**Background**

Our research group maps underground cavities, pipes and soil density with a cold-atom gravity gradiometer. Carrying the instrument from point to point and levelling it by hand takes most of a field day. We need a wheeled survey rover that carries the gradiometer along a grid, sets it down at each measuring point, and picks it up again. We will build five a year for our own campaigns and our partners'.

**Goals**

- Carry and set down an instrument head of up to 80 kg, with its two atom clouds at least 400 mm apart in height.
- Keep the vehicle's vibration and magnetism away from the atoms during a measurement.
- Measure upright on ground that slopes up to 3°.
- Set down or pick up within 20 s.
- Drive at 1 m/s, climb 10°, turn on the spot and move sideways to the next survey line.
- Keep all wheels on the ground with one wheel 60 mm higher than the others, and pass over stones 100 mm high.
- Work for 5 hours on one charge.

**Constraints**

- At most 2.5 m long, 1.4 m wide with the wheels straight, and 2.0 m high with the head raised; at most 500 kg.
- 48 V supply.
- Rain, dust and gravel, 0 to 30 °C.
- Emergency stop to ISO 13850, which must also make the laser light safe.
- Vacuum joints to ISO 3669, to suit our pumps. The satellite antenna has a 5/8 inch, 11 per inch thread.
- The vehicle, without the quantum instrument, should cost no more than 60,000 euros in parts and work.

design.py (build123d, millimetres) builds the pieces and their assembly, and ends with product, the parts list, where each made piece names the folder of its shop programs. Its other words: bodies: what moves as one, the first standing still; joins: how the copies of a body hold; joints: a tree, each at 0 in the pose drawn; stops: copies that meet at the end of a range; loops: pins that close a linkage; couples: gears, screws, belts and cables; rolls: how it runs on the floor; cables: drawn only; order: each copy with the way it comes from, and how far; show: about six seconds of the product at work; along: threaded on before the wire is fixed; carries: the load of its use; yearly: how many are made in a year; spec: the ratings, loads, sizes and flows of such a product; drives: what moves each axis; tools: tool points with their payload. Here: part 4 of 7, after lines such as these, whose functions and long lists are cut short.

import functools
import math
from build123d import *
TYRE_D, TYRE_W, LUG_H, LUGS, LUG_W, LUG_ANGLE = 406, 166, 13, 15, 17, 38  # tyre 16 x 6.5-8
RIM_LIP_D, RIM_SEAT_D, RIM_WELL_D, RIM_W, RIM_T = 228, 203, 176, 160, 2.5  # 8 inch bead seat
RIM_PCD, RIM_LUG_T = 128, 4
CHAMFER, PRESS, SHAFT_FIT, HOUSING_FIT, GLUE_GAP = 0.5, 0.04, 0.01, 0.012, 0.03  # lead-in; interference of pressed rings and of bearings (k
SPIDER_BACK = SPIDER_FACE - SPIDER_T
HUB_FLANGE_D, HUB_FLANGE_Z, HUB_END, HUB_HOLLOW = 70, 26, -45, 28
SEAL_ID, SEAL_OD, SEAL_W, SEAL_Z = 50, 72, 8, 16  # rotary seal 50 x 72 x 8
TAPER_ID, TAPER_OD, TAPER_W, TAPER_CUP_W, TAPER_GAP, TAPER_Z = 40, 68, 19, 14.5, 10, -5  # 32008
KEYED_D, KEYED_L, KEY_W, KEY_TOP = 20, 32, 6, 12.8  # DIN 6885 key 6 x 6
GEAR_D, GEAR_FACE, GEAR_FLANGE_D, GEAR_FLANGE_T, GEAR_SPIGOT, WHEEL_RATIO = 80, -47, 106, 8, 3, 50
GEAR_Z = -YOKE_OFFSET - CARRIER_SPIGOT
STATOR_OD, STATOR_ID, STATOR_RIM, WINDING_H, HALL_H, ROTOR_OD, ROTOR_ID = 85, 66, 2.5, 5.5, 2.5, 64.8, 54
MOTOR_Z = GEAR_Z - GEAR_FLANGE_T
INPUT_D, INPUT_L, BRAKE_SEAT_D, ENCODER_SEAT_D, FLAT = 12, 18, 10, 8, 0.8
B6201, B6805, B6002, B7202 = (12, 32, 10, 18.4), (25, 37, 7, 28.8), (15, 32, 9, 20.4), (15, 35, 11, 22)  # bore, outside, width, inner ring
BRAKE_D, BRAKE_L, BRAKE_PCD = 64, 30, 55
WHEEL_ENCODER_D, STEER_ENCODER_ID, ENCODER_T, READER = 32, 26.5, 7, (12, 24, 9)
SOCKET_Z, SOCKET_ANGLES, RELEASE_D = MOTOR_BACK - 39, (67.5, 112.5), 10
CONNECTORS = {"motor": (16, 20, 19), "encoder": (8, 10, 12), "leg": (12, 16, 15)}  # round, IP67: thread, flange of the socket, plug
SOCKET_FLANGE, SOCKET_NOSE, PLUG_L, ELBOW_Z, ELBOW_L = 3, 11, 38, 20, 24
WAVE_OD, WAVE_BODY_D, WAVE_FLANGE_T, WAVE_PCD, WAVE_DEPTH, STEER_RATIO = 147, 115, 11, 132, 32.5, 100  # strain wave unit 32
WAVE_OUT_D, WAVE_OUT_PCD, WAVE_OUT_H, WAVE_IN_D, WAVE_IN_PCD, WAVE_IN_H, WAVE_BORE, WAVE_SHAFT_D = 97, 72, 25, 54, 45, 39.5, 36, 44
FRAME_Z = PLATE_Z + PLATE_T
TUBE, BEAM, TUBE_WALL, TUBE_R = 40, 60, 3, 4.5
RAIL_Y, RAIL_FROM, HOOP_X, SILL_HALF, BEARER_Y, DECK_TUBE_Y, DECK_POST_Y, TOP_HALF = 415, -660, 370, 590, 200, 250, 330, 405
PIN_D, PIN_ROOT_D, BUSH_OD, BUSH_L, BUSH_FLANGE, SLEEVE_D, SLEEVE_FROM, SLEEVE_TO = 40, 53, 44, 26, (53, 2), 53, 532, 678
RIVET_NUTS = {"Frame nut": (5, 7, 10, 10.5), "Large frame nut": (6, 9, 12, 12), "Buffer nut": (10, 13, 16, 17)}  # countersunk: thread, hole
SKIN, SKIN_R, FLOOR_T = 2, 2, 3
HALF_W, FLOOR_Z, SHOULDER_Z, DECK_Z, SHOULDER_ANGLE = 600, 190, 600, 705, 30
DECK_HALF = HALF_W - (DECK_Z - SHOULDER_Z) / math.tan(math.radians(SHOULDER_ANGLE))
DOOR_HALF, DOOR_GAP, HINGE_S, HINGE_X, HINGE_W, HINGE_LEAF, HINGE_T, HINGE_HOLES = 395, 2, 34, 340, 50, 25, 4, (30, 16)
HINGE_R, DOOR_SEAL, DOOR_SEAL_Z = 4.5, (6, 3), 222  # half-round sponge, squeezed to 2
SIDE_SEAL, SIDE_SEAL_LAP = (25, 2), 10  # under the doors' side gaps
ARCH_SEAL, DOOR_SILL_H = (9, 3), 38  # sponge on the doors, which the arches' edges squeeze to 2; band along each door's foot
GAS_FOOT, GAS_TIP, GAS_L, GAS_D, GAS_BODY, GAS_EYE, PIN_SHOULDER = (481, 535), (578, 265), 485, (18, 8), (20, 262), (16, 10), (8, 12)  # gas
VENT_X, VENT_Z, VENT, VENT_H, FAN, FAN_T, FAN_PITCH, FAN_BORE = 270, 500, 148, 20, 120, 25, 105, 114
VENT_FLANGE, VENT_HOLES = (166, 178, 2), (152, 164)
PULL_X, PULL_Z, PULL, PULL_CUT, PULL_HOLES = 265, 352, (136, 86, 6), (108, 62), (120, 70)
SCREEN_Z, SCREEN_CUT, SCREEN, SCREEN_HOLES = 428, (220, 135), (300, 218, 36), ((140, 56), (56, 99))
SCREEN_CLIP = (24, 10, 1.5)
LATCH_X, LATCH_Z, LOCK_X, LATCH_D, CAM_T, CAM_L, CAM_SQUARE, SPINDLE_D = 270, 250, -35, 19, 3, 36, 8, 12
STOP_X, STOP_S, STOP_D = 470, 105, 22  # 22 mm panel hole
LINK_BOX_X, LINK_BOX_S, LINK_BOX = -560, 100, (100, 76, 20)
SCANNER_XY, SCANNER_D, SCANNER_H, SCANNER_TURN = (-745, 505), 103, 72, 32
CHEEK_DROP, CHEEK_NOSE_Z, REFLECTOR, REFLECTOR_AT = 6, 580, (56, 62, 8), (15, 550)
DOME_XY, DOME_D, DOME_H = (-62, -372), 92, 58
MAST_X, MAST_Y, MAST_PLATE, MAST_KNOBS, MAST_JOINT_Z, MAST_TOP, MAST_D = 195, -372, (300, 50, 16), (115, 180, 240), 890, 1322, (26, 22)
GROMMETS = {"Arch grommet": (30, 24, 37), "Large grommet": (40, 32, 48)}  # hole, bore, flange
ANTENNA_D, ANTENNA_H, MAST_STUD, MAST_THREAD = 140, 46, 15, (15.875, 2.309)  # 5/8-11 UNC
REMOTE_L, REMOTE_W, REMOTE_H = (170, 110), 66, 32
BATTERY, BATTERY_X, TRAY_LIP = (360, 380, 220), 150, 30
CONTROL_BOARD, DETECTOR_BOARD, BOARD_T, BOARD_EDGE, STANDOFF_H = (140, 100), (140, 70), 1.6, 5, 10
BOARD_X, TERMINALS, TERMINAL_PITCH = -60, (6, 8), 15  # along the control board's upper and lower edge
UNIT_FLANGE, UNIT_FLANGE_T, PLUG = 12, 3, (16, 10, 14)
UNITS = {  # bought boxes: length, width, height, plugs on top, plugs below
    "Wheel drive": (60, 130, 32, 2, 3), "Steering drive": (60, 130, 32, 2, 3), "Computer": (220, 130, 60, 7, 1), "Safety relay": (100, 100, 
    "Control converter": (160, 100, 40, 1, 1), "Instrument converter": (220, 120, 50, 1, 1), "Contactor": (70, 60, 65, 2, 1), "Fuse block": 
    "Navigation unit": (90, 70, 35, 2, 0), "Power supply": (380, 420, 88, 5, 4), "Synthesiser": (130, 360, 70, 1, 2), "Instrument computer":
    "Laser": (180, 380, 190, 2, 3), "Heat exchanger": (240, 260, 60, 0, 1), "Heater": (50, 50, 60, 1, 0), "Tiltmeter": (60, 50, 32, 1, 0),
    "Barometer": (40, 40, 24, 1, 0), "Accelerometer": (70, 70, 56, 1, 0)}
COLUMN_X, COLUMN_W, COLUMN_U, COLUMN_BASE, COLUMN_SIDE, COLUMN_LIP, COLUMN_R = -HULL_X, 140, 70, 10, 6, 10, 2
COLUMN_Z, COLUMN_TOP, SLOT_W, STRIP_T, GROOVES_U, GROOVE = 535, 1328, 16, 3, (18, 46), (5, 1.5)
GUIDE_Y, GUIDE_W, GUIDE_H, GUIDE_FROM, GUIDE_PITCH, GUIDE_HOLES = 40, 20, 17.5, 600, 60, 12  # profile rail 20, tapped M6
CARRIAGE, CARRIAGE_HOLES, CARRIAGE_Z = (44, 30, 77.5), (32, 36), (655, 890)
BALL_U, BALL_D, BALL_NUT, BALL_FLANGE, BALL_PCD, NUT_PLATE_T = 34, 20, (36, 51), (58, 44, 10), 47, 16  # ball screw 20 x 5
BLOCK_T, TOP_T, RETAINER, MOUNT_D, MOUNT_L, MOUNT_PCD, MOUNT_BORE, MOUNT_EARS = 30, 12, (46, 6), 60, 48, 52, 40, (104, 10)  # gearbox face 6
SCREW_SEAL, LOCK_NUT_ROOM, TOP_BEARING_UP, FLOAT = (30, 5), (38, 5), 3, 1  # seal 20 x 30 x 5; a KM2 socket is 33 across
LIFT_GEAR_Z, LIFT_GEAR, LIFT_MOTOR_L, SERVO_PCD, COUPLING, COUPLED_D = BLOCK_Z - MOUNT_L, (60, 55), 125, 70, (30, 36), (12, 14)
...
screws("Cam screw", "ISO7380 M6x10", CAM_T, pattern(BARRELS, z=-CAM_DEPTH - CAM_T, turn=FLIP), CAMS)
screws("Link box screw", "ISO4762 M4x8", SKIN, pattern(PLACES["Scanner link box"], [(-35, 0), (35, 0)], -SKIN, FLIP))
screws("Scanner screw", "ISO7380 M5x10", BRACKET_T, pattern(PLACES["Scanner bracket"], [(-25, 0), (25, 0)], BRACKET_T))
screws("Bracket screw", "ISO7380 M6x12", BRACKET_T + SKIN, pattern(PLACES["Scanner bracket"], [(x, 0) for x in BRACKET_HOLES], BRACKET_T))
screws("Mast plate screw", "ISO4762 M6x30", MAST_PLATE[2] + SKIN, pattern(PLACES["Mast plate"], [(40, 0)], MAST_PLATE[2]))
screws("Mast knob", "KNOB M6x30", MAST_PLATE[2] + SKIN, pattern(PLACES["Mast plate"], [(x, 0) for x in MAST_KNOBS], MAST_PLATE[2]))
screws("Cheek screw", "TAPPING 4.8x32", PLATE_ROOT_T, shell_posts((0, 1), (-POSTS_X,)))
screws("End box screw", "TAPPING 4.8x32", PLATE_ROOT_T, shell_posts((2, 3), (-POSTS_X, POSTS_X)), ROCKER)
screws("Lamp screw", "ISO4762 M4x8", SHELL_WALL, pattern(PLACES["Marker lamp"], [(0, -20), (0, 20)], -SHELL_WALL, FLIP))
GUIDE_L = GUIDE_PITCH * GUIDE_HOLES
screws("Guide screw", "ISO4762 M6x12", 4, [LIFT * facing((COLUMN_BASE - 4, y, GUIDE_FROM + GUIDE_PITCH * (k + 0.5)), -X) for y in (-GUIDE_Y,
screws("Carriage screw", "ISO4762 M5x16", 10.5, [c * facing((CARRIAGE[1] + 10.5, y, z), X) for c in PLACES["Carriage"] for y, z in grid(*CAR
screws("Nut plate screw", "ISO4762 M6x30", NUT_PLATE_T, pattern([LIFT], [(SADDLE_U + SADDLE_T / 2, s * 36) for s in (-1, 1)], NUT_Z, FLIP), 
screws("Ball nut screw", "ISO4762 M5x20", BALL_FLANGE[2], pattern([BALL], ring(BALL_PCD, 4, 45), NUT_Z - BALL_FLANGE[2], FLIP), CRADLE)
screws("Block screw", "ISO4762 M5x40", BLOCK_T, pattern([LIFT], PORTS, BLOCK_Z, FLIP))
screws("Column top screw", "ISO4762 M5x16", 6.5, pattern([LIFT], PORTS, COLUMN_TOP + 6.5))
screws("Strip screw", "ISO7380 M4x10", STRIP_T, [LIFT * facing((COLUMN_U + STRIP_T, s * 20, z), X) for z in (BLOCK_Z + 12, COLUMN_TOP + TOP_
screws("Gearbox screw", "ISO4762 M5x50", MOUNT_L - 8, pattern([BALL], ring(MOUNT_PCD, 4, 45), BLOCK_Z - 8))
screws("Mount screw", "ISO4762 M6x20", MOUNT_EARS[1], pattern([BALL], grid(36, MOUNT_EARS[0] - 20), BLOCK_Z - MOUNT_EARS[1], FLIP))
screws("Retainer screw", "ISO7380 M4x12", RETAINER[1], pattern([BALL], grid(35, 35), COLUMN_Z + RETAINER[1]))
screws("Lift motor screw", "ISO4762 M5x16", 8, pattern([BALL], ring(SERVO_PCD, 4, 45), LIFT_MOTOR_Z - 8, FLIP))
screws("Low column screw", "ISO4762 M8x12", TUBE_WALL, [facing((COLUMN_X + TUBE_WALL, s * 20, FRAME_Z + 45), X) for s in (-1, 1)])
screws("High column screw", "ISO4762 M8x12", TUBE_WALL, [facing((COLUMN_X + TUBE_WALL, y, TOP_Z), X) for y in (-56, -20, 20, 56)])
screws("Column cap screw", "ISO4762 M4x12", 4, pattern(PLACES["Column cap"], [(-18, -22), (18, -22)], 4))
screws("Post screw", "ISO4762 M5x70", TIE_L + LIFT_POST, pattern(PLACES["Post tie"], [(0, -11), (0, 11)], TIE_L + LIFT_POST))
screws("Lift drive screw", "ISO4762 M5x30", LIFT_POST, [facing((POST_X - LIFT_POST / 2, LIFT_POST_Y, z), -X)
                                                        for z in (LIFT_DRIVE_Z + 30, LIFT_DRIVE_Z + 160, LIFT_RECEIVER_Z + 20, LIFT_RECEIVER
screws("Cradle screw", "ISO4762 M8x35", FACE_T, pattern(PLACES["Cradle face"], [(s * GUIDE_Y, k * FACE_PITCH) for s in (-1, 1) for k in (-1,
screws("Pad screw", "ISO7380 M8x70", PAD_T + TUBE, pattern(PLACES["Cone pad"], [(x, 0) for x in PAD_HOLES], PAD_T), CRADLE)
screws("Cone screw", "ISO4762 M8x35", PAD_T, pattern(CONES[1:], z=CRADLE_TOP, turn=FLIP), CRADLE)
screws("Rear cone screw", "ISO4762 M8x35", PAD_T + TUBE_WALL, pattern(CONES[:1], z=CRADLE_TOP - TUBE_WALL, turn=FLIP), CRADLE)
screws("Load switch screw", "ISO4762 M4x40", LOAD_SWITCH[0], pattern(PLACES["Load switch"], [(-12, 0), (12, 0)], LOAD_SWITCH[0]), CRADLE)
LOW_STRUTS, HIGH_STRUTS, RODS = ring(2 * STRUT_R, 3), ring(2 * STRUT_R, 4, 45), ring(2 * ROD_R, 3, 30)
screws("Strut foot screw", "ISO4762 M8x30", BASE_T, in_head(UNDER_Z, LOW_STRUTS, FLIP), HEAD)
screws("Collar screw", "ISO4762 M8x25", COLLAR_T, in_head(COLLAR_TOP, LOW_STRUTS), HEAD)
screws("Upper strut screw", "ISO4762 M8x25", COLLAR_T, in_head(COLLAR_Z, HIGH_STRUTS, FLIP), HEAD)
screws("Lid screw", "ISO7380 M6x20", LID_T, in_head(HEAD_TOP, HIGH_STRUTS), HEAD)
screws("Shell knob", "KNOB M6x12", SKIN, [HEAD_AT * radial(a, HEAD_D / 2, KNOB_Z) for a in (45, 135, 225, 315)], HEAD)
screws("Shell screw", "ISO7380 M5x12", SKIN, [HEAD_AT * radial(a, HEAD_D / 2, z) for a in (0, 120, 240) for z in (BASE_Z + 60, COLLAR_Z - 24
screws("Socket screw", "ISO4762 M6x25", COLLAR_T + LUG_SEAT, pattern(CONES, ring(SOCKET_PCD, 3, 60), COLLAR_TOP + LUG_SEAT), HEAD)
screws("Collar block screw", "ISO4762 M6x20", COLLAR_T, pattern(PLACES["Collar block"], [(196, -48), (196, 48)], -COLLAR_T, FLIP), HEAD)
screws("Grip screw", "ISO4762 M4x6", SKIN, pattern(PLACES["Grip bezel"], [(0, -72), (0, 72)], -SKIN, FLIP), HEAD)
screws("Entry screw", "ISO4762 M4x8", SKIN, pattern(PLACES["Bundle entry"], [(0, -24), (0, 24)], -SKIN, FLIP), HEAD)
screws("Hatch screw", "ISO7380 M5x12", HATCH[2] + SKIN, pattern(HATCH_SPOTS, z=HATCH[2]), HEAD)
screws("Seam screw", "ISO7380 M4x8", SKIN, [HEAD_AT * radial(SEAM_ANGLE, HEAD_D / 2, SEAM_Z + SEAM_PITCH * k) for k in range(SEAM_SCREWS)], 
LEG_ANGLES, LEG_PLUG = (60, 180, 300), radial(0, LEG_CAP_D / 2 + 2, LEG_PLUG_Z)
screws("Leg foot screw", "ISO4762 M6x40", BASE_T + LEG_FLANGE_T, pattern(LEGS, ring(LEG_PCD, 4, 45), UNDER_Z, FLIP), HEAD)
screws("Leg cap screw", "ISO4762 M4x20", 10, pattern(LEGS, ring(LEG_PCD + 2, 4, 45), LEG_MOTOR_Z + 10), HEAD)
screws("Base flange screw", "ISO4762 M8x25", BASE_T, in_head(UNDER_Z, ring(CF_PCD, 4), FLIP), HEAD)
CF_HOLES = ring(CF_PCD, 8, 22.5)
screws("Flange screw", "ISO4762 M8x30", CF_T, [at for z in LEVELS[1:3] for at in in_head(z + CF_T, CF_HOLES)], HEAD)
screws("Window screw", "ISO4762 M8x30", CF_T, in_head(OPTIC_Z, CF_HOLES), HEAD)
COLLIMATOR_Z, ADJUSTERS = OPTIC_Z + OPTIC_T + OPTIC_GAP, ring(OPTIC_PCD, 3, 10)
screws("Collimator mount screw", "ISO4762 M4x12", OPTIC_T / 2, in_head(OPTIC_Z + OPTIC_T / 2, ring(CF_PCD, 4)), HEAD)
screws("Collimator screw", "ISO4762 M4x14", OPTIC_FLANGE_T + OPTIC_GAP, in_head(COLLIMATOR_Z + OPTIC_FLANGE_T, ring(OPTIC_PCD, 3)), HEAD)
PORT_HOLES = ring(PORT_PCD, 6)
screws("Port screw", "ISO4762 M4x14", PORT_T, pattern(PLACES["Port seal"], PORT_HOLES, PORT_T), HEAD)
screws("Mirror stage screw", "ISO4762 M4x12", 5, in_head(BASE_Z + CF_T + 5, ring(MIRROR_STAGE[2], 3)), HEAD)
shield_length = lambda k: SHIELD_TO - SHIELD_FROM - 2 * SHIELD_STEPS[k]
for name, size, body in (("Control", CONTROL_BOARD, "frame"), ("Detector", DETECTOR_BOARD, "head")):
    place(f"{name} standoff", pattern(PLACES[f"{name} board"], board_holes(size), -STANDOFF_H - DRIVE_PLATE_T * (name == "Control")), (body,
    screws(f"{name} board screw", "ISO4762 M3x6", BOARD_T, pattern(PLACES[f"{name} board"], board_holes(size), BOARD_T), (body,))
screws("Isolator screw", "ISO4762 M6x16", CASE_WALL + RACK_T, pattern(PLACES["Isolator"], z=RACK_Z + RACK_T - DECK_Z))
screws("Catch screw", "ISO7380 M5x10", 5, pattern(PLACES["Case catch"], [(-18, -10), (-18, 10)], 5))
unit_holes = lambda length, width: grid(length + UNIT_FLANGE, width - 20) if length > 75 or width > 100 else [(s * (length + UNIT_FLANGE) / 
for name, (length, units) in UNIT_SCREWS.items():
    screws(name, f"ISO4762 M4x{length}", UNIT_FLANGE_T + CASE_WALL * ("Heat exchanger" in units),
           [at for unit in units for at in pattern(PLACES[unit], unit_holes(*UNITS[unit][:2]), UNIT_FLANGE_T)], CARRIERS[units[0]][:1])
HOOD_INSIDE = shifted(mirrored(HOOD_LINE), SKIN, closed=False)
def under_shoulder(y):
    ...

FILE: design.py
# ======== Vacuum chamber and shields
def make_base_flange():
    with BuildPart() as flange:
        revolve(turned((0, CF_D, CF_T - CF_SOCKET, CHAMBER_D - 2 * CHAMBER_WALL - 0.2, CF_T)), Axis.Z)
        tapped_holes(flange, "Base flange", "Base flange screw", "Mirror stage screw")
    return flange.part


KNIFE_TIP, KNIFE_SLOPE = GASKET_T / 2 - KNIFE_BITE, math.tan(math.radians(KNIFE_ANGLE))


def knife_recess(size, face, way):
    """A gasket's recess with its knife edge, sunk up (1) or down (-1) from a flange's face."""
    wall, inner, outer = size[0] / 2, (size[1] - KNIFE_LAND) / 2, (size[1] + KNIFE_LAND) / 2
    section = [(0, 0), (wall, 0), (wall, KNIFE_TIP + (wall - outer) * KNIFE_SLOPE, KNIFE_R), (outer, KNIFE_TIP), (inner, KNIFE_TIP), (inner - (KNIFE_FLOOR - KNIFE_TIP) * KNIFE_SLOPE, KNIFE_FLOOR), (0, KNIFE_FLOOR)]
    revolve(outline([(r, face + way * depth, *radius) for r, depth, *radius in section], Plane.XZ), Axis.Z, mode=Mode.SUBTRACT)


def make_seat_flange():
    with BuildPart() as flange:
        revolve(turned((0, CF_D, CF_T), (0, CHAMBER_D + 0.2, CF_SOCKET, CF_BORE, CF_T - KNIFE_FLOOR - PYRAMID_RIM[1], PYRAMID_RIM[0] + 0.1, CF_T)), Axis.Z)
        knife_recess(CF63, CF_T, -1)
        bore(8, 0, CF_T, CF_HOLES)  # M8
    return flange.part


def make_bolt_flange():
    with BuildPart() as flange:
        revolve(turned((0, CF_D, CF_T), (0, CF_BORE, CF_T - CF_SOCKET, CHAMBER_D + 0.2, CF_T)), Axis.Z)
        knife_recess(CF63, 0, 1)
        bore(CLEARANCE[8], 0, CF_T, CF_HOLES)
    return flange.part


def chamber_tube(name, height, *ports):
    with BuildPart() as tube:
        add(sleeve(CHAMBER_D, CHAMBER_D - 2 * CHAMBER_WALL, height - 2 * (CF_T - CF_SOCKET)))
        for port in ports:
            bore_at(tube, seen_from(name, port), PORT_D, 0, PORT_OUT - CHAMBER_D / 2 + 5)
    return tube.part


def make_foot_tube():
    return chamber_tube("Foot tube", LEVELS[1] - LEVELS[0], "Pump port", "Mirror port", "Valve port")


def make_stage_tube():
    return chamber_tube("Stage tube", LEVELS[2] - LEVELS[1], "Detector port", "Dispenser port")


def make_collimator_mount():  # it is centred on the viewport's rim, and leaves the seal's screws free
    with BuildPart() as mount:
        revolve(turned((-OPTIC_SKIRT, OPTIC_D, OPTIC_T), (-OPTIC_SKIRT, CF_D + 0.1, 0, OPTIC_BORE, OPTIC_T)), Axis.Z)
        bore(HEADS["ISO4762"][8][0] + 2, 0, OPTIC_T, CF_HOLES)
        clearance_holes(mount, "Collimator mount", "Collimator mount screw")
        counterbores(mount, "Collimator mount", "Collimator mount screw", 8, OPTIC_T)
        tapped_holes(mount, "Collimator mount", "Collimator screw", past=2)
    return mount.part


def make_shield_end():  # not magnetic: it centres the two shields, and keeps their caps apart
    top = END_T + END_RIM
    with BuildPart() as end:
        revolve(turned((0, SHIELD_D[0] - 2 * SHIELD_T - 0.6, top), (0, SHIELD_D[1] - 6, END_T, SHIELD_D[1] + 2 * SHIELD_T + 0.6, top)), Axis.Z)
        bore(CLEARANCE[6], 0, top, RODS)
    return end.part


def make_shield_cap(k):
    """Its skirt laps the shield; the inner one's collar centres the coil former."""
    seat, top, collar = SHIELD_D[k] + 0.2, SHIELD_T + SHIELD_SKIRT, FORMER_D - 2 * FORMER_WALL - 0.4
    with BuildPart() as cap:
        revolve(turned((0, seat + 2 * SHIELD_T, top), (0, (END_BORE, collar)[k], SHIELD_T, seat, top), 0), Axis.Z)
        add(sleeve(collar, collar - 2 * SHIELD_T, SHIELD_T + SHIELD_COLLAR)) if k else bore(CLEARANCE[6], 0, SHIELD_T, RODS)
        bore(COIL_PORT_D, 0, SHIELD_T, [polar(*COIL_PORT)])
    return cap.part


def make_outer_shield():
    return sleeve(SHIELD_D[0], SHIELD_D[0] - 2 * SHIELD_T, shield_length(0))


def make_inner_shield():
    return sleeve(SHIELD_D[1], SHIELD_D[1] - 2 * SHIELD_T, shield_length(1))


def make_coil_former():
    return sleeve(FORMER_D, FORMER_D - 2 * FORMER_WALL, shield_length(1))


def make_rack_tray():
    with BuildPart() as tray:
        pad(RACK_W, 2 * CASE_HALF - 20, 0, RACK_T, 8)
        clearance_holes(tray, "Rack tray", "Isolator screw")
        tapped_holes(tray, "Rack tray", "Power supply screw")
    return tray.part


def bare_board(size, pegs=()):
    with BuildPart() as board:
        pad(*size, 0, BOARD_T)
        bore(3.2, 0, BOARD_T, board_holes(size))
        for peg in pegs:
            bore(3, 0, BOARD_T, [peg])
    return board.part


def make_control_board():
    return bare_board(CONTROL_BOARD, [(-1.5 * TERMINAL_PITCH, 6.3 - CONTROL_BOARD[1] / 2)])  # for the peg of the computer's socket


def make_detector_board():
    return bare_board(DETECTOR_BOARD)


# ======== Bought parts, modelled simply to their sizes
@functools.cache
def fastener(kind, d, length):
    across, high = HEADS[kind][d]
    with BuildPart() as screw:
        head = [(across / 2, 0), (across / 2, high - d / 10), (across / 2 - d / 10, high)] if kind in ("ISO4762", "KNOB") else [(across / 2, 0), (across / 2, 0.15 * high), (0.4 * across, 0.65 * high), (0.24 * across, high)]
        revolve(outline([(0, -length), (d / 2 - d / 10, -length), (d / 2, d / 10 - length), (d / 2, 0), *head, (0, high)], Plane.XZ), Axis.Z)
        hexagon(d * (0.8 if kind == "ISO4762" else 0.6), 0.45 * high, high, Mode.SUBTRACT)
    return screw.part


def make_screw(name):
    return fastener(*(SCREWS[name][key] for key in ("kind", "d", "length")))


def make_vented_screw(name):
    with BuildPart() as screw:
        add(make_screw(name))
        bore(0.3 * SCREWS[name]["d"], -SCREWS[name]["length"], SCREWS[name]["d"])
    return screw.part


def make_set_screw(d, length, dog_d, dog_l):
    """Its dog points down from z = 0."""
    top = length - dog_l
    with BuildPart() as screw:
        revolve(turned((-dog_l, dog_d, 0, d, top), edge=0.3), Axis.Z)
        hexagon(d / 2, top - d / 2, top, Mode.SUBTRACT)
    return screw.part

def lathe_form(outside, inside=None, edge=0, piece=None, tapped=(), clear=()):
    """A round bought part with the holes that its screws need."""
    with BuildPart() as part:
        revolve(turned(outside, inside, edge), Axis.Z)
        tapped_holes(part, piece, *tapped)
        clearance_holes(part, piece, *clear)
    return part.part


def make_grommet(name):
    hole, bore_d, flange = GROMMETS[name]
    return lathe_form((-SKIN - 2, flange, -SKIN, hole, 0, flange, 2), (-SKIN - 2, bore_d, 2), 0.5)


def make_rivet_nut(name):
    """As set: its neck is folded to a collar behind the tube's wall."""
    d, hole, head, length = (v / 2 if k < 3 else v for k, v in enumerate(RIVET_NUTS[name]))
    neck, fold, low = d + 0.3, 1.35 * hole, -TUBE_WALL - 1.5
    with BuildPart() as nut:
        revolve(outline([(neck, 0), (head, 0), (hole, hole - head), (hole, -TUBE_WALL), (fold, -TUBE_WALL), (fold, low), (hole, low), (hole, -length), (d, -length), (d, low), (neck, low)], Plane.XZ), Axis.Z)
    return nut.part


def make_nut(d, flats, height):
    with BuildPart() as nut:
        hexagon(flats, 0, height)
        bore(d, 0, height)
    return nut.part


def make_nyloc(d, flats, steel, height):
    with BuildPart() as nut:
        hexagon(flats, 0, steel)
        cylinder(flats - 1, steel, height)
        bore(d, 0, height)
    return nut.part


def make_clinch_nut(d):
    body, height, shank = CLINCH[d]
    return lathe_form((-0.9, shank, 0, body, height), (-0.9, d, height))


def make_inner_ring(size):
    return sleeve(size[3], size[0], size[2])


def make_outer_ring(size):
    return sleeve(size[1], size[3] + 0.2, size[2])


def make_taper_cup():
    with BuildPart() as cup:
        revolve(outline([(28, 0), (TAPER_OD / 2, 0), (TAPER_OD / 2, TAPER_CUP_W), (31.6, TAPER_CUP_W)], Plane.XZ), Axis.Z)
    return cup.part


def make_taper_cone():
    with BuildPart() as cone:
        revolve(outline([(TAPER_ID / 2, 0), (23, 0), (28.2, 1), (31.55, TAPER_CUP_W), (26, TAPER_W - 2), (26, TAPER_W), (TAPER_ID / 2, TAPER_W)], Plane.XZ), Axis.Z)
    return cone.part


def make_hub_seal():
    return lathe_form((0, SEAL_OD + 0.3, SEAL_W), (0, SEAL_OD - 5, SEAL_W - 4, SEAL_ID, SEAL_W))


def make_lock_nut(d, outer, height):
    with BuildPart() as nut:
        add(sleeve(outer, d, height))
        pocket(4, 4, 0, height, at=ring(outer, 4))
    return nut.part


def make_pivot_bush():
    return lathe_form((BUSH_FLANGE[1] - BUSH_L, BUSH_OD + PRESS, 0, BUSH_FLANGE[0], BUSH_FLANGE[1]), (BUSH_FLANGE[1] - BUSH_L, PIN_D, BUSH_FLANGE[1]))


def make_buffer(size, stud, length):
    return lathe_form((-length, stud, 0, size[0], size[1]), edge=1)


def make_isolator():
    return lathe_form((-ISOLATOR_STUD, 6, 0, *ISOLATOR), (-ISOLATOR_STUD, 0, ISOLATOR[1] - 6, 6, ISOLATOR[1]), 0.5)


SLOT_D, SLOTS = 5, ring((STATOR_OD - 2 * STATOR_RIM + STATOR_ID) / 2, 12)


def make_windings(stack):
    with BuildPart() as windings:
        for low, high in ((-WINDING_H, 0), (stack, stack + WINDING_H + HALL_H)):
            cylinder(STATOR_OD - 2 * STATOR_RIM - 1, low, high)
            bore(STATOR_ID + 1, low, high)
        cylinder(SLOT_D, 0, stack, SLOTS)
    return windings.part


def make_stator(stack):
    with BuildPart() as stator:
        add(sleeve(STATOR_OD, STATOR_ID, stack))
        bore(SLOT_D, 0, stack, SLOTS)
    return stator.part


def make_rotor(stack):
    return sleeve(ROTOR_OD, ROTOR_ID, stack)


def make_wave_housing():
    low = 3 - WAVE_OUT_H
    return lathe_form((low, WAVE_BODY_D, -WAVE_FLANGE_T, WAVE_OD, 0, WAVE_BODY_D, WAVE_DEPTH), (low, WAVE_OUT_D + 0.1, -3, 86, 24, WAVE_IN_D + 0.1, WAVE_DEPTH), piece="Wave housing", clear=["Wave screw"])


def make_wave_output():
    return lathe_form((-WAVE_OUT_H, WAVE_OUT_D, -3.1, 84, 21), (-WAVE_OUT_H, WAVE_SHAFT_D + 0.1, -6, 81, 21), piece="Wave output", tapped=["Yoke screw"])


def make_wave_input():
    return lathe_form((1 - WAVE_OUT_H, WAVE_SHAFT_D, 8, 80, 20, WAVE_IN_D, WAVE_IN_H), (1 - WAVE_OUT_H, WAVE_BORE, WAVE_IN_H), piece="Wave input", tapped=["Steering shaft screw"])


def make_reader(piece, tapped=(), clear=()):
    with BuildPart() as reader:
        pad(*READER[:2], 0, READER[2], 1)
        tapped_holes(reader, piece, *tapped)
        clearance_holes(reader, piece, *clear)
    return reader.part


def make_reducer_housing():
    low = MOTOR_Z - GEAR_SPIGOT
    return lathe_form((low, STATOR_OD, MOTOR_Z, GEAR_FLANGE_D, GEAR_Z, GEAR_D, GEAR_FACE), (low, INPUT_D + 2, GEAR_Z - 6, 66, GEAR_FACE - 7, 30.1, GEAR_FACE), piece="Reducer housing", clear=["Tie screw"])


def make_reducer_output():
    low, tip = GEAR_Z - 3, HUB_END + KEYED_L
    with BuildPart() as output:
        revolve(turned((low, 65, GEAR_FACE - 7.1, 30, GEAR_FACE + 1, KEYED_D, tip), (low, 24.1, GEAR_Z + 18, 0, tip)), Axis.Z)
        pad(KEY_TOP - 0.3, KEY_W, HUB_END + 2, tip - 2, at=[(KEY_TOP / 2 - 0.15, 0)])
    return output.part


def flatted_bore(d, z0, z1):
    with BuildSketch(Plane.XY.offset(z0)) as hole:
        Circle(d / 2)
        with Locations((d - FLAT, 0)):
            Rectangle(d, d, mode=Mode.SUBTRACT)
    extrude(hole.sketch, z1 - z0, mode=Mode.SUBTRACT)


def make_reducer_input():
    with BuildPart() as sun:
        cylinder(24, GEAR_Z - 5, GEAR_Z + 17.5)
        flatted_bore(INPUT_D, GEAR_Z - 5, GEAR_Z - 4 + INPUT_L)
    return sun.part


def make_brake_body():
    return lathe_form((0, BRAKE_D, BRAKE_L), (0, 20, 3, 48, 9, 20, BRAKE_L), piece="Brake body", clear=["Brake screw"], tapped=["Wheel reader screw"])


def make_brake_disc():
    with BuildPart() as disc:
        revolve(turned((3.05, 46, 8.95, 18, 18), edge=0), Axis.Z)
        flatted_bore(BRAKE_SEAT_D, 3, 18)
    return disc.part


def make_gland(thread, bore_d, length=6):
    with BuildPart() as gland:
        revolve(turned((-length, thread, 0, thread + 2, thread + 4), edge=1), Axis.Z)
        with BuildSketch():
            RegularPolygon(thread / 2 + 1.5, 6, major_radius=False, rotation=30)
        extrude(amount=5)
        bore(bore_d, -length, thread + 4)
    return gland.part


def make_panel_socket(kind, tail=4):
    d, flange, _ = CONNECTORS[kind]
    return lathe_form((-tail, d, 0, flange, SOCKET_FLANGE, d, SOCKET_NOSE), edge=0.5)


def make_straight_plug(kind):
    d, _, across = CONNECTORS[kind]
    return lathe_form((SOCKET_FLANGE + 1, across, PLUG_L - 12, across - 4, PLUG_L), (SOCKET_FLANGE + 1, d, SOCKET_NOSE, 0, PLUG_L), 0.5)


def make_angled_plug(kind):
    d, _, across = CONNECTORS[kind]
    with BuildPart() as plug:
        cylinder(across, SOCKET_FLANGE + 1, ELBOW_Z + across / 2)
        with Locations(facing((0, 0, ELBOW_Z), X)):
            Cylinder(across / 2 - 2, ELBOW_L, align=BASE)
        bore(d, SOCKET_FLANGE, SOCKET_NOSE)
    return plug.part


def make_release_plug():
    with BuildPart() as plug:
        revolve(turned((-8, RELEASE_D, 0, RELEASE_D + 4, 3)), Axis.Z)
        hexagon(5, -2, 3, Mode.SUBTRACT)
    return plug.part


def make_case_gland(name):
    return make_gland(*GLANDS[name][:2], GLAND_L)


def make_gland_nut(name):
    return make_nut(*GLANDS[name][::2], 6)


def make_tyre():
    seat, crown, half = RIM_SEAT_D / 2, TYRE_D / 2 - LUG_H, TYRE_W / 2
    both = lambda side: side + [(p[0], -p[1], *p[2:]) for p in reversed(side)]
    bead = [(seat, 68), (RIM_LIP_D / 2 - 2, 69.5), (RIM_LIP_D / 2 + 3, 76)]
    with BuildPart() as lugs:
        for k in range(2 * LUGS):
            side = 1 if k % 2 else -1
            with Locations(Rot(0, 0, 180 * k / LUGS) * Pos(crown - 10, 0, side * (half / 2 + 2)) * Rot(side * LUG_ANGLE, 0, 0)):
                Box(60, LUG_W, 1.42 * half)
        revolve(outline(both([(crown - 26, half - 1), (TYRE_D / 2, half - 1, 16)]), Plane.XZ), Axis.Z, mode=Mode.INTERSECT)
    with BuildPart() as tyre:
        revolve(outline(both([*bead, (145, half + 1, 70), (crown, half - 9, 22)]), Plane.XZ), Axis.Z)
        add(lugs.part)
        revolve(outline(both([(seat - 1, 57), (145, half - 8, 40), (crown - 8, half - 17, 16)]), Plane.XZ), Axis.Z, mode=Mode.SUBTRACT)
    return tyre.part


def make_rim():
    side = [(RIM_LIP_D / 2, RIM_W / 2), (RIM_LIP_D / 2 - 3, 70.5), (RIM_SEAT_D / 2, 68.5), (RIM_SEAT_D / 2, 52), (RIM_WELL_D / 2, 44)]
    line = [(r, -z) for r, z in side] + side[::-1]
    with BuildPart() as rim:
        revolve(outline(line + shifted(line, RIM_T, closed=False)[::-1], Plane.XZ), Axis.Z)
        with BuildSketch(Plane.XY.offset(SPIDER_BACK)):
            with PolarLocations(RIM_PCD / 2 + 8, 4):
                RectangleRounded(40, 44, 8)
            Circle(RIM_WELL_D / 2 - 1, mode=Mode.INTERSECT)
        extrude(amount=-RIM_LUG_T)
        bore(CLEARANCE[8], SPIDER_BACK - RIM_LUG_T, SPIDER_BACK, ring(RIM_PCD, 4))
    return rim.part


def plug_at(name, k, top=True):
    """The mouth of a unit's plug, in the unit's coordinates."""
    length, width, height, *counts = UNITS[name]
    return length * ((k + 0.5) / counts[not top] - 0.5), (width / 2 + PLUG[1]) * (1 if top else -1), height / 2


def make_unit(name, *tapped):
    length, width, height, above, below = UNITS[name]
    with BuildPart() as unit:
        pad(length + 2 * UNIT_FLANGE, width, 0, UNIT_FLANGE_T, 3)
        pad(length, width, 0, height, 3)
        for top, count in ((True, above), (False, below)):
            for k in range(count):
                x, y, z = plug_at(name, k, top)
                pad(PLUG[0], PLUG[1], z - PLUG[2] / 2, z + PLUG[2] / 2, at=[(x, y - math.copysign(PLUG[1] / 2, y))])
        if not tapped and width >= 100:  # cooling fins
            pocket(4, width, height - 4, height, at=[(x, 0) for x in range(-length // 2 + 10, length // 2 - 5, 10 if length < 100 else 20)])
        bore(CLEARANCE[4], 0, UNIT_FLANGE_T, unit_holes(length, width))
        tapped_holes(unit, name, *tapped)
    return unit.part


def make_battery():
    with BuildPart() as battery:
        pad(BATTERY[1], 2 * BEARER_Y + 24, 0, 5, 6)
        pad(BATTERY[1], BATTERY[0], 0, BATTERY[2], 8)
        cylinder(22, BATTERY[2], POST_TOP, BATTERY_POSTS)
        bore(8, POST_TOP - 12, POST_TOP, BATTERY_POSTS[1:])
        clearance_holes(battery, "Battery", "Battery screw")
    return battery.part


def make_block(piece, size, *tapped, radius=6):
    with BuildPart() as block:
        pad(*size[:2], 0, size[2], radius)
        chamfer(block.edges().group_by(Axis.Z)[-1], min(radius / 2, size[2] / 4))
        tapped_holes(block, piece, *tapped)
    return block.part


def make_link_box():
    with BuildPart() as box:
        add(make_block("Scanner link box", LINK_BOX, "Link box screw"))
        pocket(LINK_BOX[0] - 24, LINK_BOX[1] - 22, LINK_BOX[2] - 6, LINK_BOX[2], 6)
        cylinder(22, LINK_BOX[2] - 6, LINK_BOX[2] + 6, [(-20, 0)])
    return box.part


def make_hinge_leaf(hood_side):
    s, r = 1 if hood_side else -1, HINGE_R
    with BuildPart() as leaf:
        pad(HINGE_W, HINGE_LEAF - r - 0.5, 0, HINGE_T, 2, [(0, s * (HINGE_LEAF + r + 0.5) / 2)])
        for x, length in ((-18, 14), (18, 14)) if hood_side else ((0, 21.6),):
            pad(length, r + 3, 0, HINGE_T, at=[(x, s * (r + 3) / 2)])
            with Locations(facing((x, 0, r), X)):
                Cylinder(r, length)
        with Locations(facing((0, 0, r), X)):
            Cylinder(2, HINGE_W - 2, mode=Mode.ADD if hood_side else Mode.SUBTRACT)
        bore(CLEARANCE[5], 0, HINGE_T, [(k * HINGE_HOLES[0] / 2, s * HINGE_HOLES[1]) for k in (-1, 1)])
    return leaf.part


def make_louvre():
    with BuildPart() as louvre:
        pad(*VENT_FLANGE[:2], 0, VENT_FLANGE[2], 6)
        pad(VENT, VENT, 0, VENT_H, 4)
        pocket(VENT - 8, VENT - 22, 12, VENT_H, at=[(0, -7)])
        bore(FAN_BORE, 0, 12)
        with Locations(*[Pos(0, y, 15.5) * Rot(35, 0, 0) for y in range(-63, 56, 13)]):
            Box(VENT - 6, 10, 2)
        pad(VENT + 4, 6, 0, VENT_H + 5, at=[(0, VENT / 2 - 3)])  # drip edge
        tapped_holes(louvre, "Louvre", "Fan screw", past=2)
        bore(CLEARANCE[5], 0, VENT_FLANGE[2], grid(*VENT_HOLES))
    return louvre.part


def make_fan():
    with BuildPart() as fan:
        pad(FAN, FAN, 0, FAN_T, 6)
        bore(FAN_BORE, 0, FAN_T)
        cylinder(42, 0, FAN_T - 1)
        pad(FAN - 2, 4, 0, 3)
        pad(4, FAN - 2, 0, 3)
        with Locations(*[Rot(0, 0, 360 * k / 7) * Pos(36, 0, 14) * Rot(35, 0, 0) for k in range(7)]):
            Box(36, 26, 1.5)
        bore(CLEARANCE[4], 0, FAN_T, grid(FAN_PITCH, FAN_PITCH))
    return fan.part


def make_marker_lamp():
    with BuildPart() as lamp:
        add(make_block("Marker lamp", REFLECTOR, "Lamp screw", radius=4))
        cylinder(7, REFLECTOR[2], REFLECTOR[2] + 1.5, grid(REFLECTOR[0] - 16, REFLECTOR[1] - 16))  # the screws of its lens
    return lamp.part


def make_door_pull():
    with BuildPart() as pull:
        pad(*PULL[:2], 0, PULL[2], 8)
        pad(PULL_CUT[0] - 1, PULL_CUT[1] - 1, -22, 0, 8)
        pocket(PULL_CUT[0] - 7, PULL_CUT[1] - 7, -19, PULL[2], 5)
        pad(PULL_CUT[0] - 4, 14, 0, PULL[2] + 4, 3, [(0, -PULL_CUT[1] / 2 + 8)])
        bore(CLEARANCE[5], 0, PULL[2], grid(*PULL_HOLES))
    return pull.part


def make_screen_clip():
    with BuildPart() as clip:
        with BuildSketch():
            SlotOverall(*SCREEN_CLIP[:2])
        extrude(amount=SCREEN_CLIP[2])
        bore(CLEARANCE[5], 0, SCREEN_CLIP[2])
    return clip.part


def make_door_panel(piece, knobs=()):
    with BuildPart() as panel:
        pad(*SCREEN[:2], -SCREEN[2], 0, 8)
        pad(SCREEN_CUT[0] - 1, SCREEN_CUT[1] - 1, 0, SKIN, 4)
        for x, d, height in knobs:
            cylinder(d, 0, height, [(x, 0)])
        tapped_holes(panel, piece, "Screen screw")
    return panel.part


def make_barrel(head):
    return lathe_form((0.1 - CAM_DEPTH, LATCH_D, 0, head, 6), (0.1 - CAM_DEPTH, SPINDLE_D + 0.1, 3, SPINDLE_D + 4.1, 6), 0.5)


def make_spindle(wing):
    with BuildPart() as spindle:
        revolve(turned((-CAM_DEPTH, SPINDLE_D, 3.05, SPINDLE_D + 4, 6.2), edge=0), Axis.Z)
        pad(CAM_SQUARE, CAM_SQUARE, 0.2 - CAM_DEPTH - CAM_T, -CAM_DEPTH)
        pad(14, 56, 6.2, 16, 6) if wing else pocket(2.5, 12, 2, 7)
        bore(6, -CAM_DEPTH - CAM_T, 1)
    return spindle.part


def gas_eye(neck):
    with Locations(Rot(0, 90, 0)):
        Cylinder(GAS_EYE[0] / 2, GAS_EYE[1])
    pad(GAS_EYE[1], GAS_EYE[0] - 4, 0, neck)
    with Locations(Rot(0, 90, 0)):
        Cylinder(PIN_SHOULDER[0] / 2 + 0.05, GAS_EYE[1], mode=Mode.SUBTRACT)


GAS_GUIDE = GAS_BODY[1] - 6  # where the piston stops


def make_gas_spring_tube():
    with BuildPart() as tube:
        revolve(turned((GAS_BODY[0], GAS_D[0], GAS_BODY[1]), (GAS_BODY[0], 0, GAS_BODY[0] + 6, GAS_D[0] - 2.9, GAS_GUIDE, GAS_D[1] + 0.1, GAS_BODY[1])), Axis.Z)
        gas_eye(GAS_BODY[0])
    return tube.part


def make_gas_spring_rod():
    piston = GAS_GUIDE - GAS_L
    with BuildPart() as rod:
        revolve(turned((piston - 6, GAS_D[0] - 3, piston, GAS_D[1], -GAS_BODY[0]), edge=0), Axis.Z)
        gas_eye(-GAS_BODY[0])
    return rod.part


def make_shoulder_screw():
    d, length = PIN_SHOULDER
    with BuildPart() as screw:
        revolve(turned((-11, 6, 0, d, length, 13, length + 5.5), edge=0.3), Axis.Z)
        hexagon(4, length + 2.5, length + 5.5, Mode.SUBTRACT)
    return screw.part


def make_door_seal():
    with BuildPart() as seal:
        with BuildSketch(Plane.YZ):
            Circle(DOOR_SEAL[0] / 2)
            split(bisect_by=Plane.ZX)
        extrude(amount=DOOR_HALF - ARCH_SEAL[0], both=True)
    return seal.part


def make_arch_seal():
    length = FRAME_Z + 1 - FLOOR_Z - FLOOR_T
    with BuildPart() as seal:
        pad(ARCH_SEAL[0], length, -ARCH_SEAL[1], 0, at=[(0, length / 2)])
    return seal.part


def make_side_seal():
    line = [(HOOD_INSIDE[1][0], FRAME_Z + 2 - DECK_Z), HOOD_INSIDE[1], under_shoulder(DECK_HALF + HINGE_S * math.cos(math.radians(SHOULDER_ANGLE)))]
    with BuildPart() as seal:
        extrude(folded(line, SIDE_SEAL[1], 1, Plane.YZ), SIDE_SEAL[0] / 2, both=True)
    return seal.part


def make_stop_button():
    with BuildPart() as button:
        revolve(outline([(0, -45), (10, -45), (10, -12), (STOP_D / 2, -12), (STOP_D / 2, 1.5), (15, 1.5), (15, 13), (11, 13), (11, 20), (20, 22), (20, 31, 5), (0, 34)], Plane.XZ), Axis.Z)
    return button.part


def make_scanner():
    return lathe_form((0, SCANNER_D, 16, SCANNER_D - 2, SCANNER_H - 16, SCANNER_D, SCANNER_H), edge=1, piece="Scanner", tapped=["Scanner screw"])


MAST_L = MAST_TOP - DECK_Z - MAST_PLATE[2]


def make_mast():
    joint = MAST_JOINT_Z - DECK_Z - MAST_PLATE[2]
    return lathe_form((-MAST_STUD, MAST_THREAD[0], 0, 34, 22, MAST_D[0], joint - 30, 34, joint, MAST_D[1], MAST_L, MAST_THREAD[0], MAST_L + MAST_STUD), edge=1)


def make_antenna():
    r = ANTENNA_D / 2
    with BuildPart() as antenna:
        revolve(outline([(0, 0), (16, 0), (30, 16), (r, 20, 2), (r - 1, 30, 8), (r / 2, ANTENNA_H - 2, 90), (0, ANTENNA_H)], Plane.XZ), Axis.Z)
        bore(MAST_THREAD[0], 0, 18)
    return antenna.part


def make_radio_dome():
    with BuildPart() as dome:
        revolve(outline([(0, -12), (8, -12), (8, 0), (DOME_D / 2, 0), (DOME_D / 2, DOME_H, DOME_D / 2 - 2), (0, DOME_H)], Plane.XZ), Axis.Z)
    return dome.part


def make_remote(length, top):
    """A hand-held transmitter: its black underside, or its bright top with the buttons."""
    split = REMOTE_H / 2
    with BuildPart() as half:
        pad(length, REMOTE_W, *((split, REMOTE_H) if top else (0, split)), 22)
        fillet(half.edges().group_by(Axis.Z)[-1 if top else 0], 7)
        if top:
            cylinder(12, REMOTE_H, REMOTE_H + 3, [(x - 15, y) for x, y in grid(length / 4, 24)])
            cylinder(26, REMOTE_H, REMOTE_H + 14, [(length / 2 - 28, 0)])
    return half.part


def make_guide_rail():
    with BuildPart() as rail:
        pad(GUIDE_H, GUIDE_W, 0, GUIDE_L, at=[(GUIDE_H / 2, 0)])
        pocket(5, 5.4, 0, GUIDE_L, at=[(10.5, s * GUIDE_W / 2) for s in (-1, 1)])
        tapped_holes(rail, "Guide rail", "Guide screw")
    return rail.part


def make_carriage():
    width, height, length = CARRIAGE
    with BuildPart() as carriage:
        pad(height - 4.6, width, -length / 2, length / 2, at=[(height / 2 + 2.3, 0)])
        pocket(2 * GUIDE_H + 0.1, GUIDE_W + 0.1, -length / 2, length / 2)
        pad(4.9, 2.7, -length / 2, length / 2, at=[(10.5, s * (GUIDE_W / 2 - 1.3)) for s in (-1, 1)])
        tapped_holes(carriage, "Carriage", "Carriage screw", past=1.5)
    return carriage.part


BALL_L = COLUMN_TOP + TOP_BEARING_UP - COLUMN_Z


def make_ball_screw():
    return lathe_form((-52, COUPLED_D[0], -31, B7202[0], -2 * B7202[2], B7202[0] + SHAFT_FIT, 0, BALL_D, BALL_L, B6002[0] + SHAFT_FIT, BALL_L + B6002[2] + 1), edge=0.5)


def make_ball_nut():
    with BuildPart() as nut:
        revolve(turned((-BALL_FLANGE[2], BALL_FLANGE[0], 0, BALL_NUT[0], BALL_NUT[1] - BALL_FLANGE[2]), (-BALL_FLANGE[2], BALL_D, BALL_NUT[1] - BALL_FLANGE[2])), Axis.Z)
        pad(BALL_FLANGE[1], BALL_FLANGE[0], -BALL_FLANGE[2], BALL_NUT[1], mode=Mode.INTERSECT)
        clearance_holes(nut, "Ball nut", "Ball nut screw")
    return nut.part


def make_coupling():
    d, length = COUPLING
    return lathe_form((0, d, 12, d - 4, length - 12, d, length), (0, COUPLED_D[1], length / 2, COUPLED_D[0], length))


def make_lift_gearbox_housing():
    d, length = LIFT_GEAR
    with BuildPart() as housing:
        pad(d, d, -length, 8 - length, 3)
        cylinder(d, -length, 0)
        cylinder(MOUNT_BORE, 0, 3)
        for across, z0, z1 in ((50, -length, 3 - length), (24.1, -length, -16), (44, 8 - length, -15), (COUPLED_D[1] + 0.1, -16, 3)):
            bore(across, z0, z1)
        tapped_holes(housing, "Lift gearbox housing", "Gearbox screw", "Lift motor screw")
    return housing.part


def make_lift_gearbox_output():
    return lathe_form((-42, 43, -15.1, COUPLED_D[1], 22), (-42, 24.1, -20, 0, 22))


def make_lift_gearbox_input():
    with BuildPart() as sun:
        cylinder(24, 4 - LIFT_GEAR[1], -20.1)
        flatted_bore(COUPLED_D[1], 4 - LIFT_GEAR[1], -26.9)
    return sun.part


def make_lift_motor():
    d = LIFT_GEAR[0]
    with BuildPart() as motor:
        pad(d, d, -8, 0, 3)
        cylinder(d - 2, -LIFT_MOTOR_L, 0)
        cylinder(50, 0, 3)
        pad(20, 20, -LIFT_MOTOR_L + 4, -LIFT_MOTOR_L + 44, 3, [(0, d / 2 + 6)])  # plugs for power, brake and encoder
        for across, z0, z1 in ((COUPLED_D[1] + 0.1, -112, 3), (34, -72, -14), (44, -92, -84)):
            bore(across, z0, z1)
        clearance_holes(motor, "Lift motor", "Lift motor screw")
    return motor.part


def make_lift_rotor():
    shaft = COUPLED_D[1]
    with BuildPart() as rotor:
        add(lathe_form((-111.9, shaft, -91.9, 42, -84.1, shaft, -70, 33, -16, shaft, 28)))
        pocket(4, shaft, 3.9, 28, at=[(shaft / 2 - FLAT + 2, 0)])
    return rotor.part


def make_lift_post():
    half, (mouth, wide, deep) = LIFT_POST / 2, POST_SLOT
    slot = [(mouth / 2, half), (mouth / 2, half - POST_LIP), (wide / 2, half - POST_LIP), (wide / 2, wide / 2 + 1.1), (half - deep - 1.1, half - deep)]
    length = LIFT_POST_TOP - DECK_Z - 2
    with BuildPart() as post:
        pad(LIFT_POST, LIFT_POST, 0, length, 1.5)
        for angle in (0, 90, 180, 270):
            extrude(outline(mirrored(slot), Plane.XY.rotated((0, 0, angle))), length, mode=Mode.SUBTRACT)
        bore(POST_BORE, 0, length)
        clearance_holes(post, "Lift post", "Post screw", "Lift drive screw")
    return post.part


def make_cable_cleat():
    d, height = CLEAT
    with BuildPart() as cleat:
        revolve(turned((-POST_LIP, POST_SLOT[0] - 0.2, 0, d - 8, height - 4, d, height), (-POST_LIP, 0, height - 2, d - 10, height)), Axis.Z)
        pad(POST_SLOT[1] - 1.5, POST_SLOT[0] - 0.2, -POST_LIP - 1.2, -POST_LIP)
    return cleat.part


def make_safety_edge():
    length, width, height = SAFETY_EDGE
    with BuildPart() as edge:
        extrude(outline(mirrored([(width / 2, 0), (width / 2, height, width / 2 - 1)]), Plane.YZ), length / 2, both=True)
    return edge.part


def make_lift_switch():
    with BuildPart() as switch:
        cylinder(8, -COLUMN_SIDE - 0.5, 22)
        hexagon(13, 0, 4)
    return switch.part


def make_load_switch(cap):
    depth, width, height = LOAD_SWITCH
    with BuildPart() as switch:
        pad(width, 14 if cap else height - 14, 0, depth, 3, [(0, LOAD_SWITCH_UP - 7 if cap else LOAD_SWITCH_UP - 7 - height / 2)])
        clearance_holes(switch, "Load switch", *([] if cap else ["Load switch screw"]))
    return switch.part


def on_shell(length, width, height, y=0, radius=8):
    """A pad whose back follows the head's shell."""
    pad(length, width, -8, height, radius, [(0, y)])
    with Locations(facing((0, 0, -HEAD_D / 2), Y)):
        Cylinder(HEAD_D / 2, 3 * width, mode=Mode.SUBTRACT)


def make_grip_bezel():
    with BuildPart() as bezel:
        on_shell(*BEZEL, y=-14)
        pocket(*GRIP_CUT, -8, BEZEL[2], 8)
        bore(8, -8, BEZEL[2], [(0, VALVE_Z - GRIP_Z)])
        tapped_holes(bezel, "Grip bezel", "Grip screw", past=2)
    return bezel.part


def make_head_grip():
    face = BEZEL[2]
    with BuildPart() as grip:
        pad(*GRIP, face, face + 2, 5)
        pad(GRIP_CUT[0] - 1, GRIP_CUT[1] - 1, -14, face, 8)
        pocket(GRIP_CUT[0] - 6, GRIP_CUT[1] - 6, -11, face + 2, 6)
        pad(8, GRIP_CUT[1] - 3, 0, face + 2, 3, [(-12, 0)])
    return grip.part


def make_breather():
    with BuildPart() as valve:
        cylinder(VALVE_D, BEZEL[2], BEZEL[2] + 8, [(0, VALVE_Z - GRIP_Z)])
        bore(10, BEZEL[2], BEZEL[2] + 8, [(0, VALVE_Z - GRIP_Z)])
    return valve.part


def make_bundle_entry():
    with BuildPart() as entry:
        on_shell(44, 64, 9)
        cylinder(ENTRY_NOSE[0], 5, ENTRY_NOSE[1])
        cylinder(ENTRY_D - 1, -SKIN - 2, 5)
        tapped_holes(entry, "Bundle entry", "Entry screw", past=2)
    return entry.part


def make_bundle_plug():
    (d, length), (nose, seat) = BUNDLE_PLUG, ENTRY_NOSE
    return lathe_form((seat - 12, d, seat + 12, d - 8, length), (seat - 12, nose, seat, 0, length), 1)


def make_leg_motor():
    z, top = LEG_MOTOR_Z, LEG_MOTOR_Z + LEG_MOTOR[1]
    with BuildPart() as motor:
        revolve(turned((z - 3, LEG_PILOT - 0.05, z, LEG_D, z + 4, LEG_MOTOR[0], top), (z - 3, 8.1, z + 10, 20, z + 20, 0, top), 0), Axis.Z)
        pad(*LEG_MOTOR_SOCKET[:2], top, top + LEG_MOTOR_SOCKET[2], 1)
        clearance_holes(motor, "Leg motor", "Leg cap screw")
    return motor.part


def make_ram_wiper():
    outer, height, over_all = RAM_WIPER
    lip = height - over_all
    with BuildPart() as wiper:
        revolve(outline([(RAM_D / 2 - 0.15, lip), (RAM_D / 2 + 1, lip), (RAM_D / 2 + 3, 0), (outer / 2 + 0.1, 0), (outer / 2 + 0.1, height), (RAM_D / 2 + 1.5, height), (RAM_D / 2 + 0.8, 0)], Plane.XZ), Axis.Z)
    return wiper.part


def make_leg_screw():
    return lathe_form((RAM_TO - 55, 8, LEG_MOTOR_Z + 10.05, 19.9, LEG_MOTOR_Z + 19.95))


def make_leg_nut():
    with BuildPart() as nut:
        cylinder(16, RAM_TO - 16, RAM_TO)
        hexagon(19, RAM_TO, RAM_TO + 6)
        bore(8, RAM_TO - 16, RAM_TO + 6)
    return nut.part


def make_leg_plug():
    with BuildPart() as plug:
        with Locations(LEG_PLUG):
            Box(26, 36, 20, align=BASE)
            Cylinder(6, LEG_PLUG_SEAT + 3.5, align=(Align.CENTER, Align.CENTER, Align.MAX))
    return plug.part

def make_foot_pad():
    with BuildPart() as foot:
        revolve(outline([(0, 0), (PAD_D / 2, 0), (PAD_D / 2, 6), (14, 18), (8, 18), (8, 22), (6, 22), (6, RAM_FROM + 20), (0, RAM_FROM + 20)], Plane.XZ), Axis.Z)
        hexagon(19, 22, RAM_FROM)
    return foot.part


def make_pyramid(hole):
    with BuildPart() as pyramid:
        revolve(turned((-PYRAMID[1], PYRAMID[0], -PYRAMID_RIM[1], PYRAMID_RIM[0], 0), edge=0), Axis.Z)
        with BuildSketch():
            Rectangle(PYRAMID_MOUTH, PYRAMID_MOUTH)
        extrude(amount=(hole - PYRAMID_MOUTH) / 2, taper=45, mode=Mode.SUBTRACT)
        pocket(hole, hole, -PYRAMID[1], 0)
    return pyramid.part


def make_window_flange():
    with BuildPart() as flange:
        revolve(turned((0, CF_D, CF_T), (0, CF_BORE, 6, CF_BORE + 4, CF_T), 0), Axis.Z)
        knife_recess(CF63, 0, 1)
        clearance_holes(flange, "Window flange", "Window screw")
        tapped_holes(flange, "Window flange", "Collimator mount screw")
    return flange.part


def make_gasket(size):
    """As squeezed, with the marks of both knife edges."""
    half, inner, outer = GASKET_T / 2, (size[1] - KNIFE_LAND) / 2, (size[1] + KNIFE_LAND) / 2
    face = [(size[2] / 2, half), (inner - KNIFE_BITE * KNIFE_SLOPE, half), (inner, KNIFE_TIP), (outer, KNIFE_TIP), (outer + KNIFE_BITE / KNIFE_SLOPE, half), (size[0] / 2 - 0.05, half)]
    with BuildPart() as gasket:
        revolve(outline(face + [(r, -z) for r, z in reversed(face)], Plane.XZ), Axis.Z)
    return gasket.part


def make_collimator():
    with BuildPart() as cone:
        spigot, low = OPTIC_BORE / 2 - 0.1, -OPTIC_GAP - 3
        revolve(outline([(CF_BORE / 2, low), (spigot, low), (spigot, 0), (OPTIC_D / 2, 0), (OPTIC_D / 2, OPTIC_FLANGE_T), (36, OPTIC_FLANGE_T), (36, 24), (8, COLLIMATOR_H), (0, COLLIMATOR_H),
                         (0, COLLIMATOR_H - 14), (CF_BORE / 2, 22)], Plane.XZ), Axis.Z)
        bore(ADJUSTER[0], 0, OPTIC_FLANGE_T, ADJUSTERS)
        clearance_holes(cone, "Collimator", "Collimator screw")
    return cone.part


PORT_L = PORT_OUT - CHAMBER_D / 2 + CHAMBER_WALL


def make_port():
    with BuildPart() as port:
        revolve(turned((-PORT_L, PORT_D, -PORT_T, PORT_FLANGE, 0), (-PORT_L, PORT_BORE, 0), 0), Axis.Z)
        knife_recess(CF16, 0, -1)
        bore(4, -PORT_T, 0, PORT_HOLES)  # M4
    return port.part


def make_port_fitting(length=16):
    with BuildPart() as fitting:
        revolve(turned((0, PORT_FLANGE, PORT_T, PORT_D, length), (0, PORT_BORE, length - 4, 0, length), 0), Axis.Z)
        knife_recess(CF16, 0, 1)
        bore(CLEARANCE[4], 0, PORT_T, PORT_HOLES)
    return fitting.part


def make_roughing_valve():
    with BuildPart() as valve:
        add(make_port_fitting(PORT_NECK))
        cylinder(PORT_FLANGE, PORT_NECK, PORT_NECK + 45)
        hexagon(13, PORT_NECK + 45, PORT_NECK + 57)
        with Locations(facing((0, 0, PORT_NECK + 20), -X)):
            Cylinder(PORT_D / 2, 38, align=BASE)
        with Locations(facing((-38, 0, PORT_NECK + 20), -X)):  # the pump's flange, with its dust cap
            Cylinder(PORT_FLANGE / 2, PORT_T + 2, align=BASE)
    return valve.part


def make_ion_pump():
    with BuildPart() as pump:
        add(make_port_fitting(PORT_NECK))
        pad(70, 2 * (PUMP_Z - BASE_Z) - 20, PORT_NECK, PORT_NECK + 76, 6, [(0, -10)])
    return pump.part


def make_mirror_stage():
    with BuildPart() as stage:
        revolve(turned((0, MIRROR_STAGE[0], 5, MIRROR_STAGE[1], 30), (0, 0, 20, 30.2, 30), 0), Axis.Z)
        with PolarLocations(MIRROR_STAGE[0] / 4, 3):  # vents under its foot
            Box(MIRROR_STAGE[0] / 2 + 2, 1.5, 0.5, align=BASE, mode=Mode.SUBTRACT)
        clearance_holes(stage, "Mirror stage", "Mirror stage screw")
    return stage.part


MIRROR_PIVOT = 26


def make_mirror_gimbal():
    return lathe_form((20.1, 30, 30), (20.1, 0, 22, 22.2, 30))


def make_mirror():
    return lathe_form((22.1, 22, 31, *MIRROR_FACE))


def make_hex_standoff():
    with BuildPart() as standoff:
        hexagon(5.5, 0, STANDOFF_H)
        cylinder(3, -5, 0)
        bore(3, STANDOFF_H - 6, STANDOFF_H)
    return standoff.part
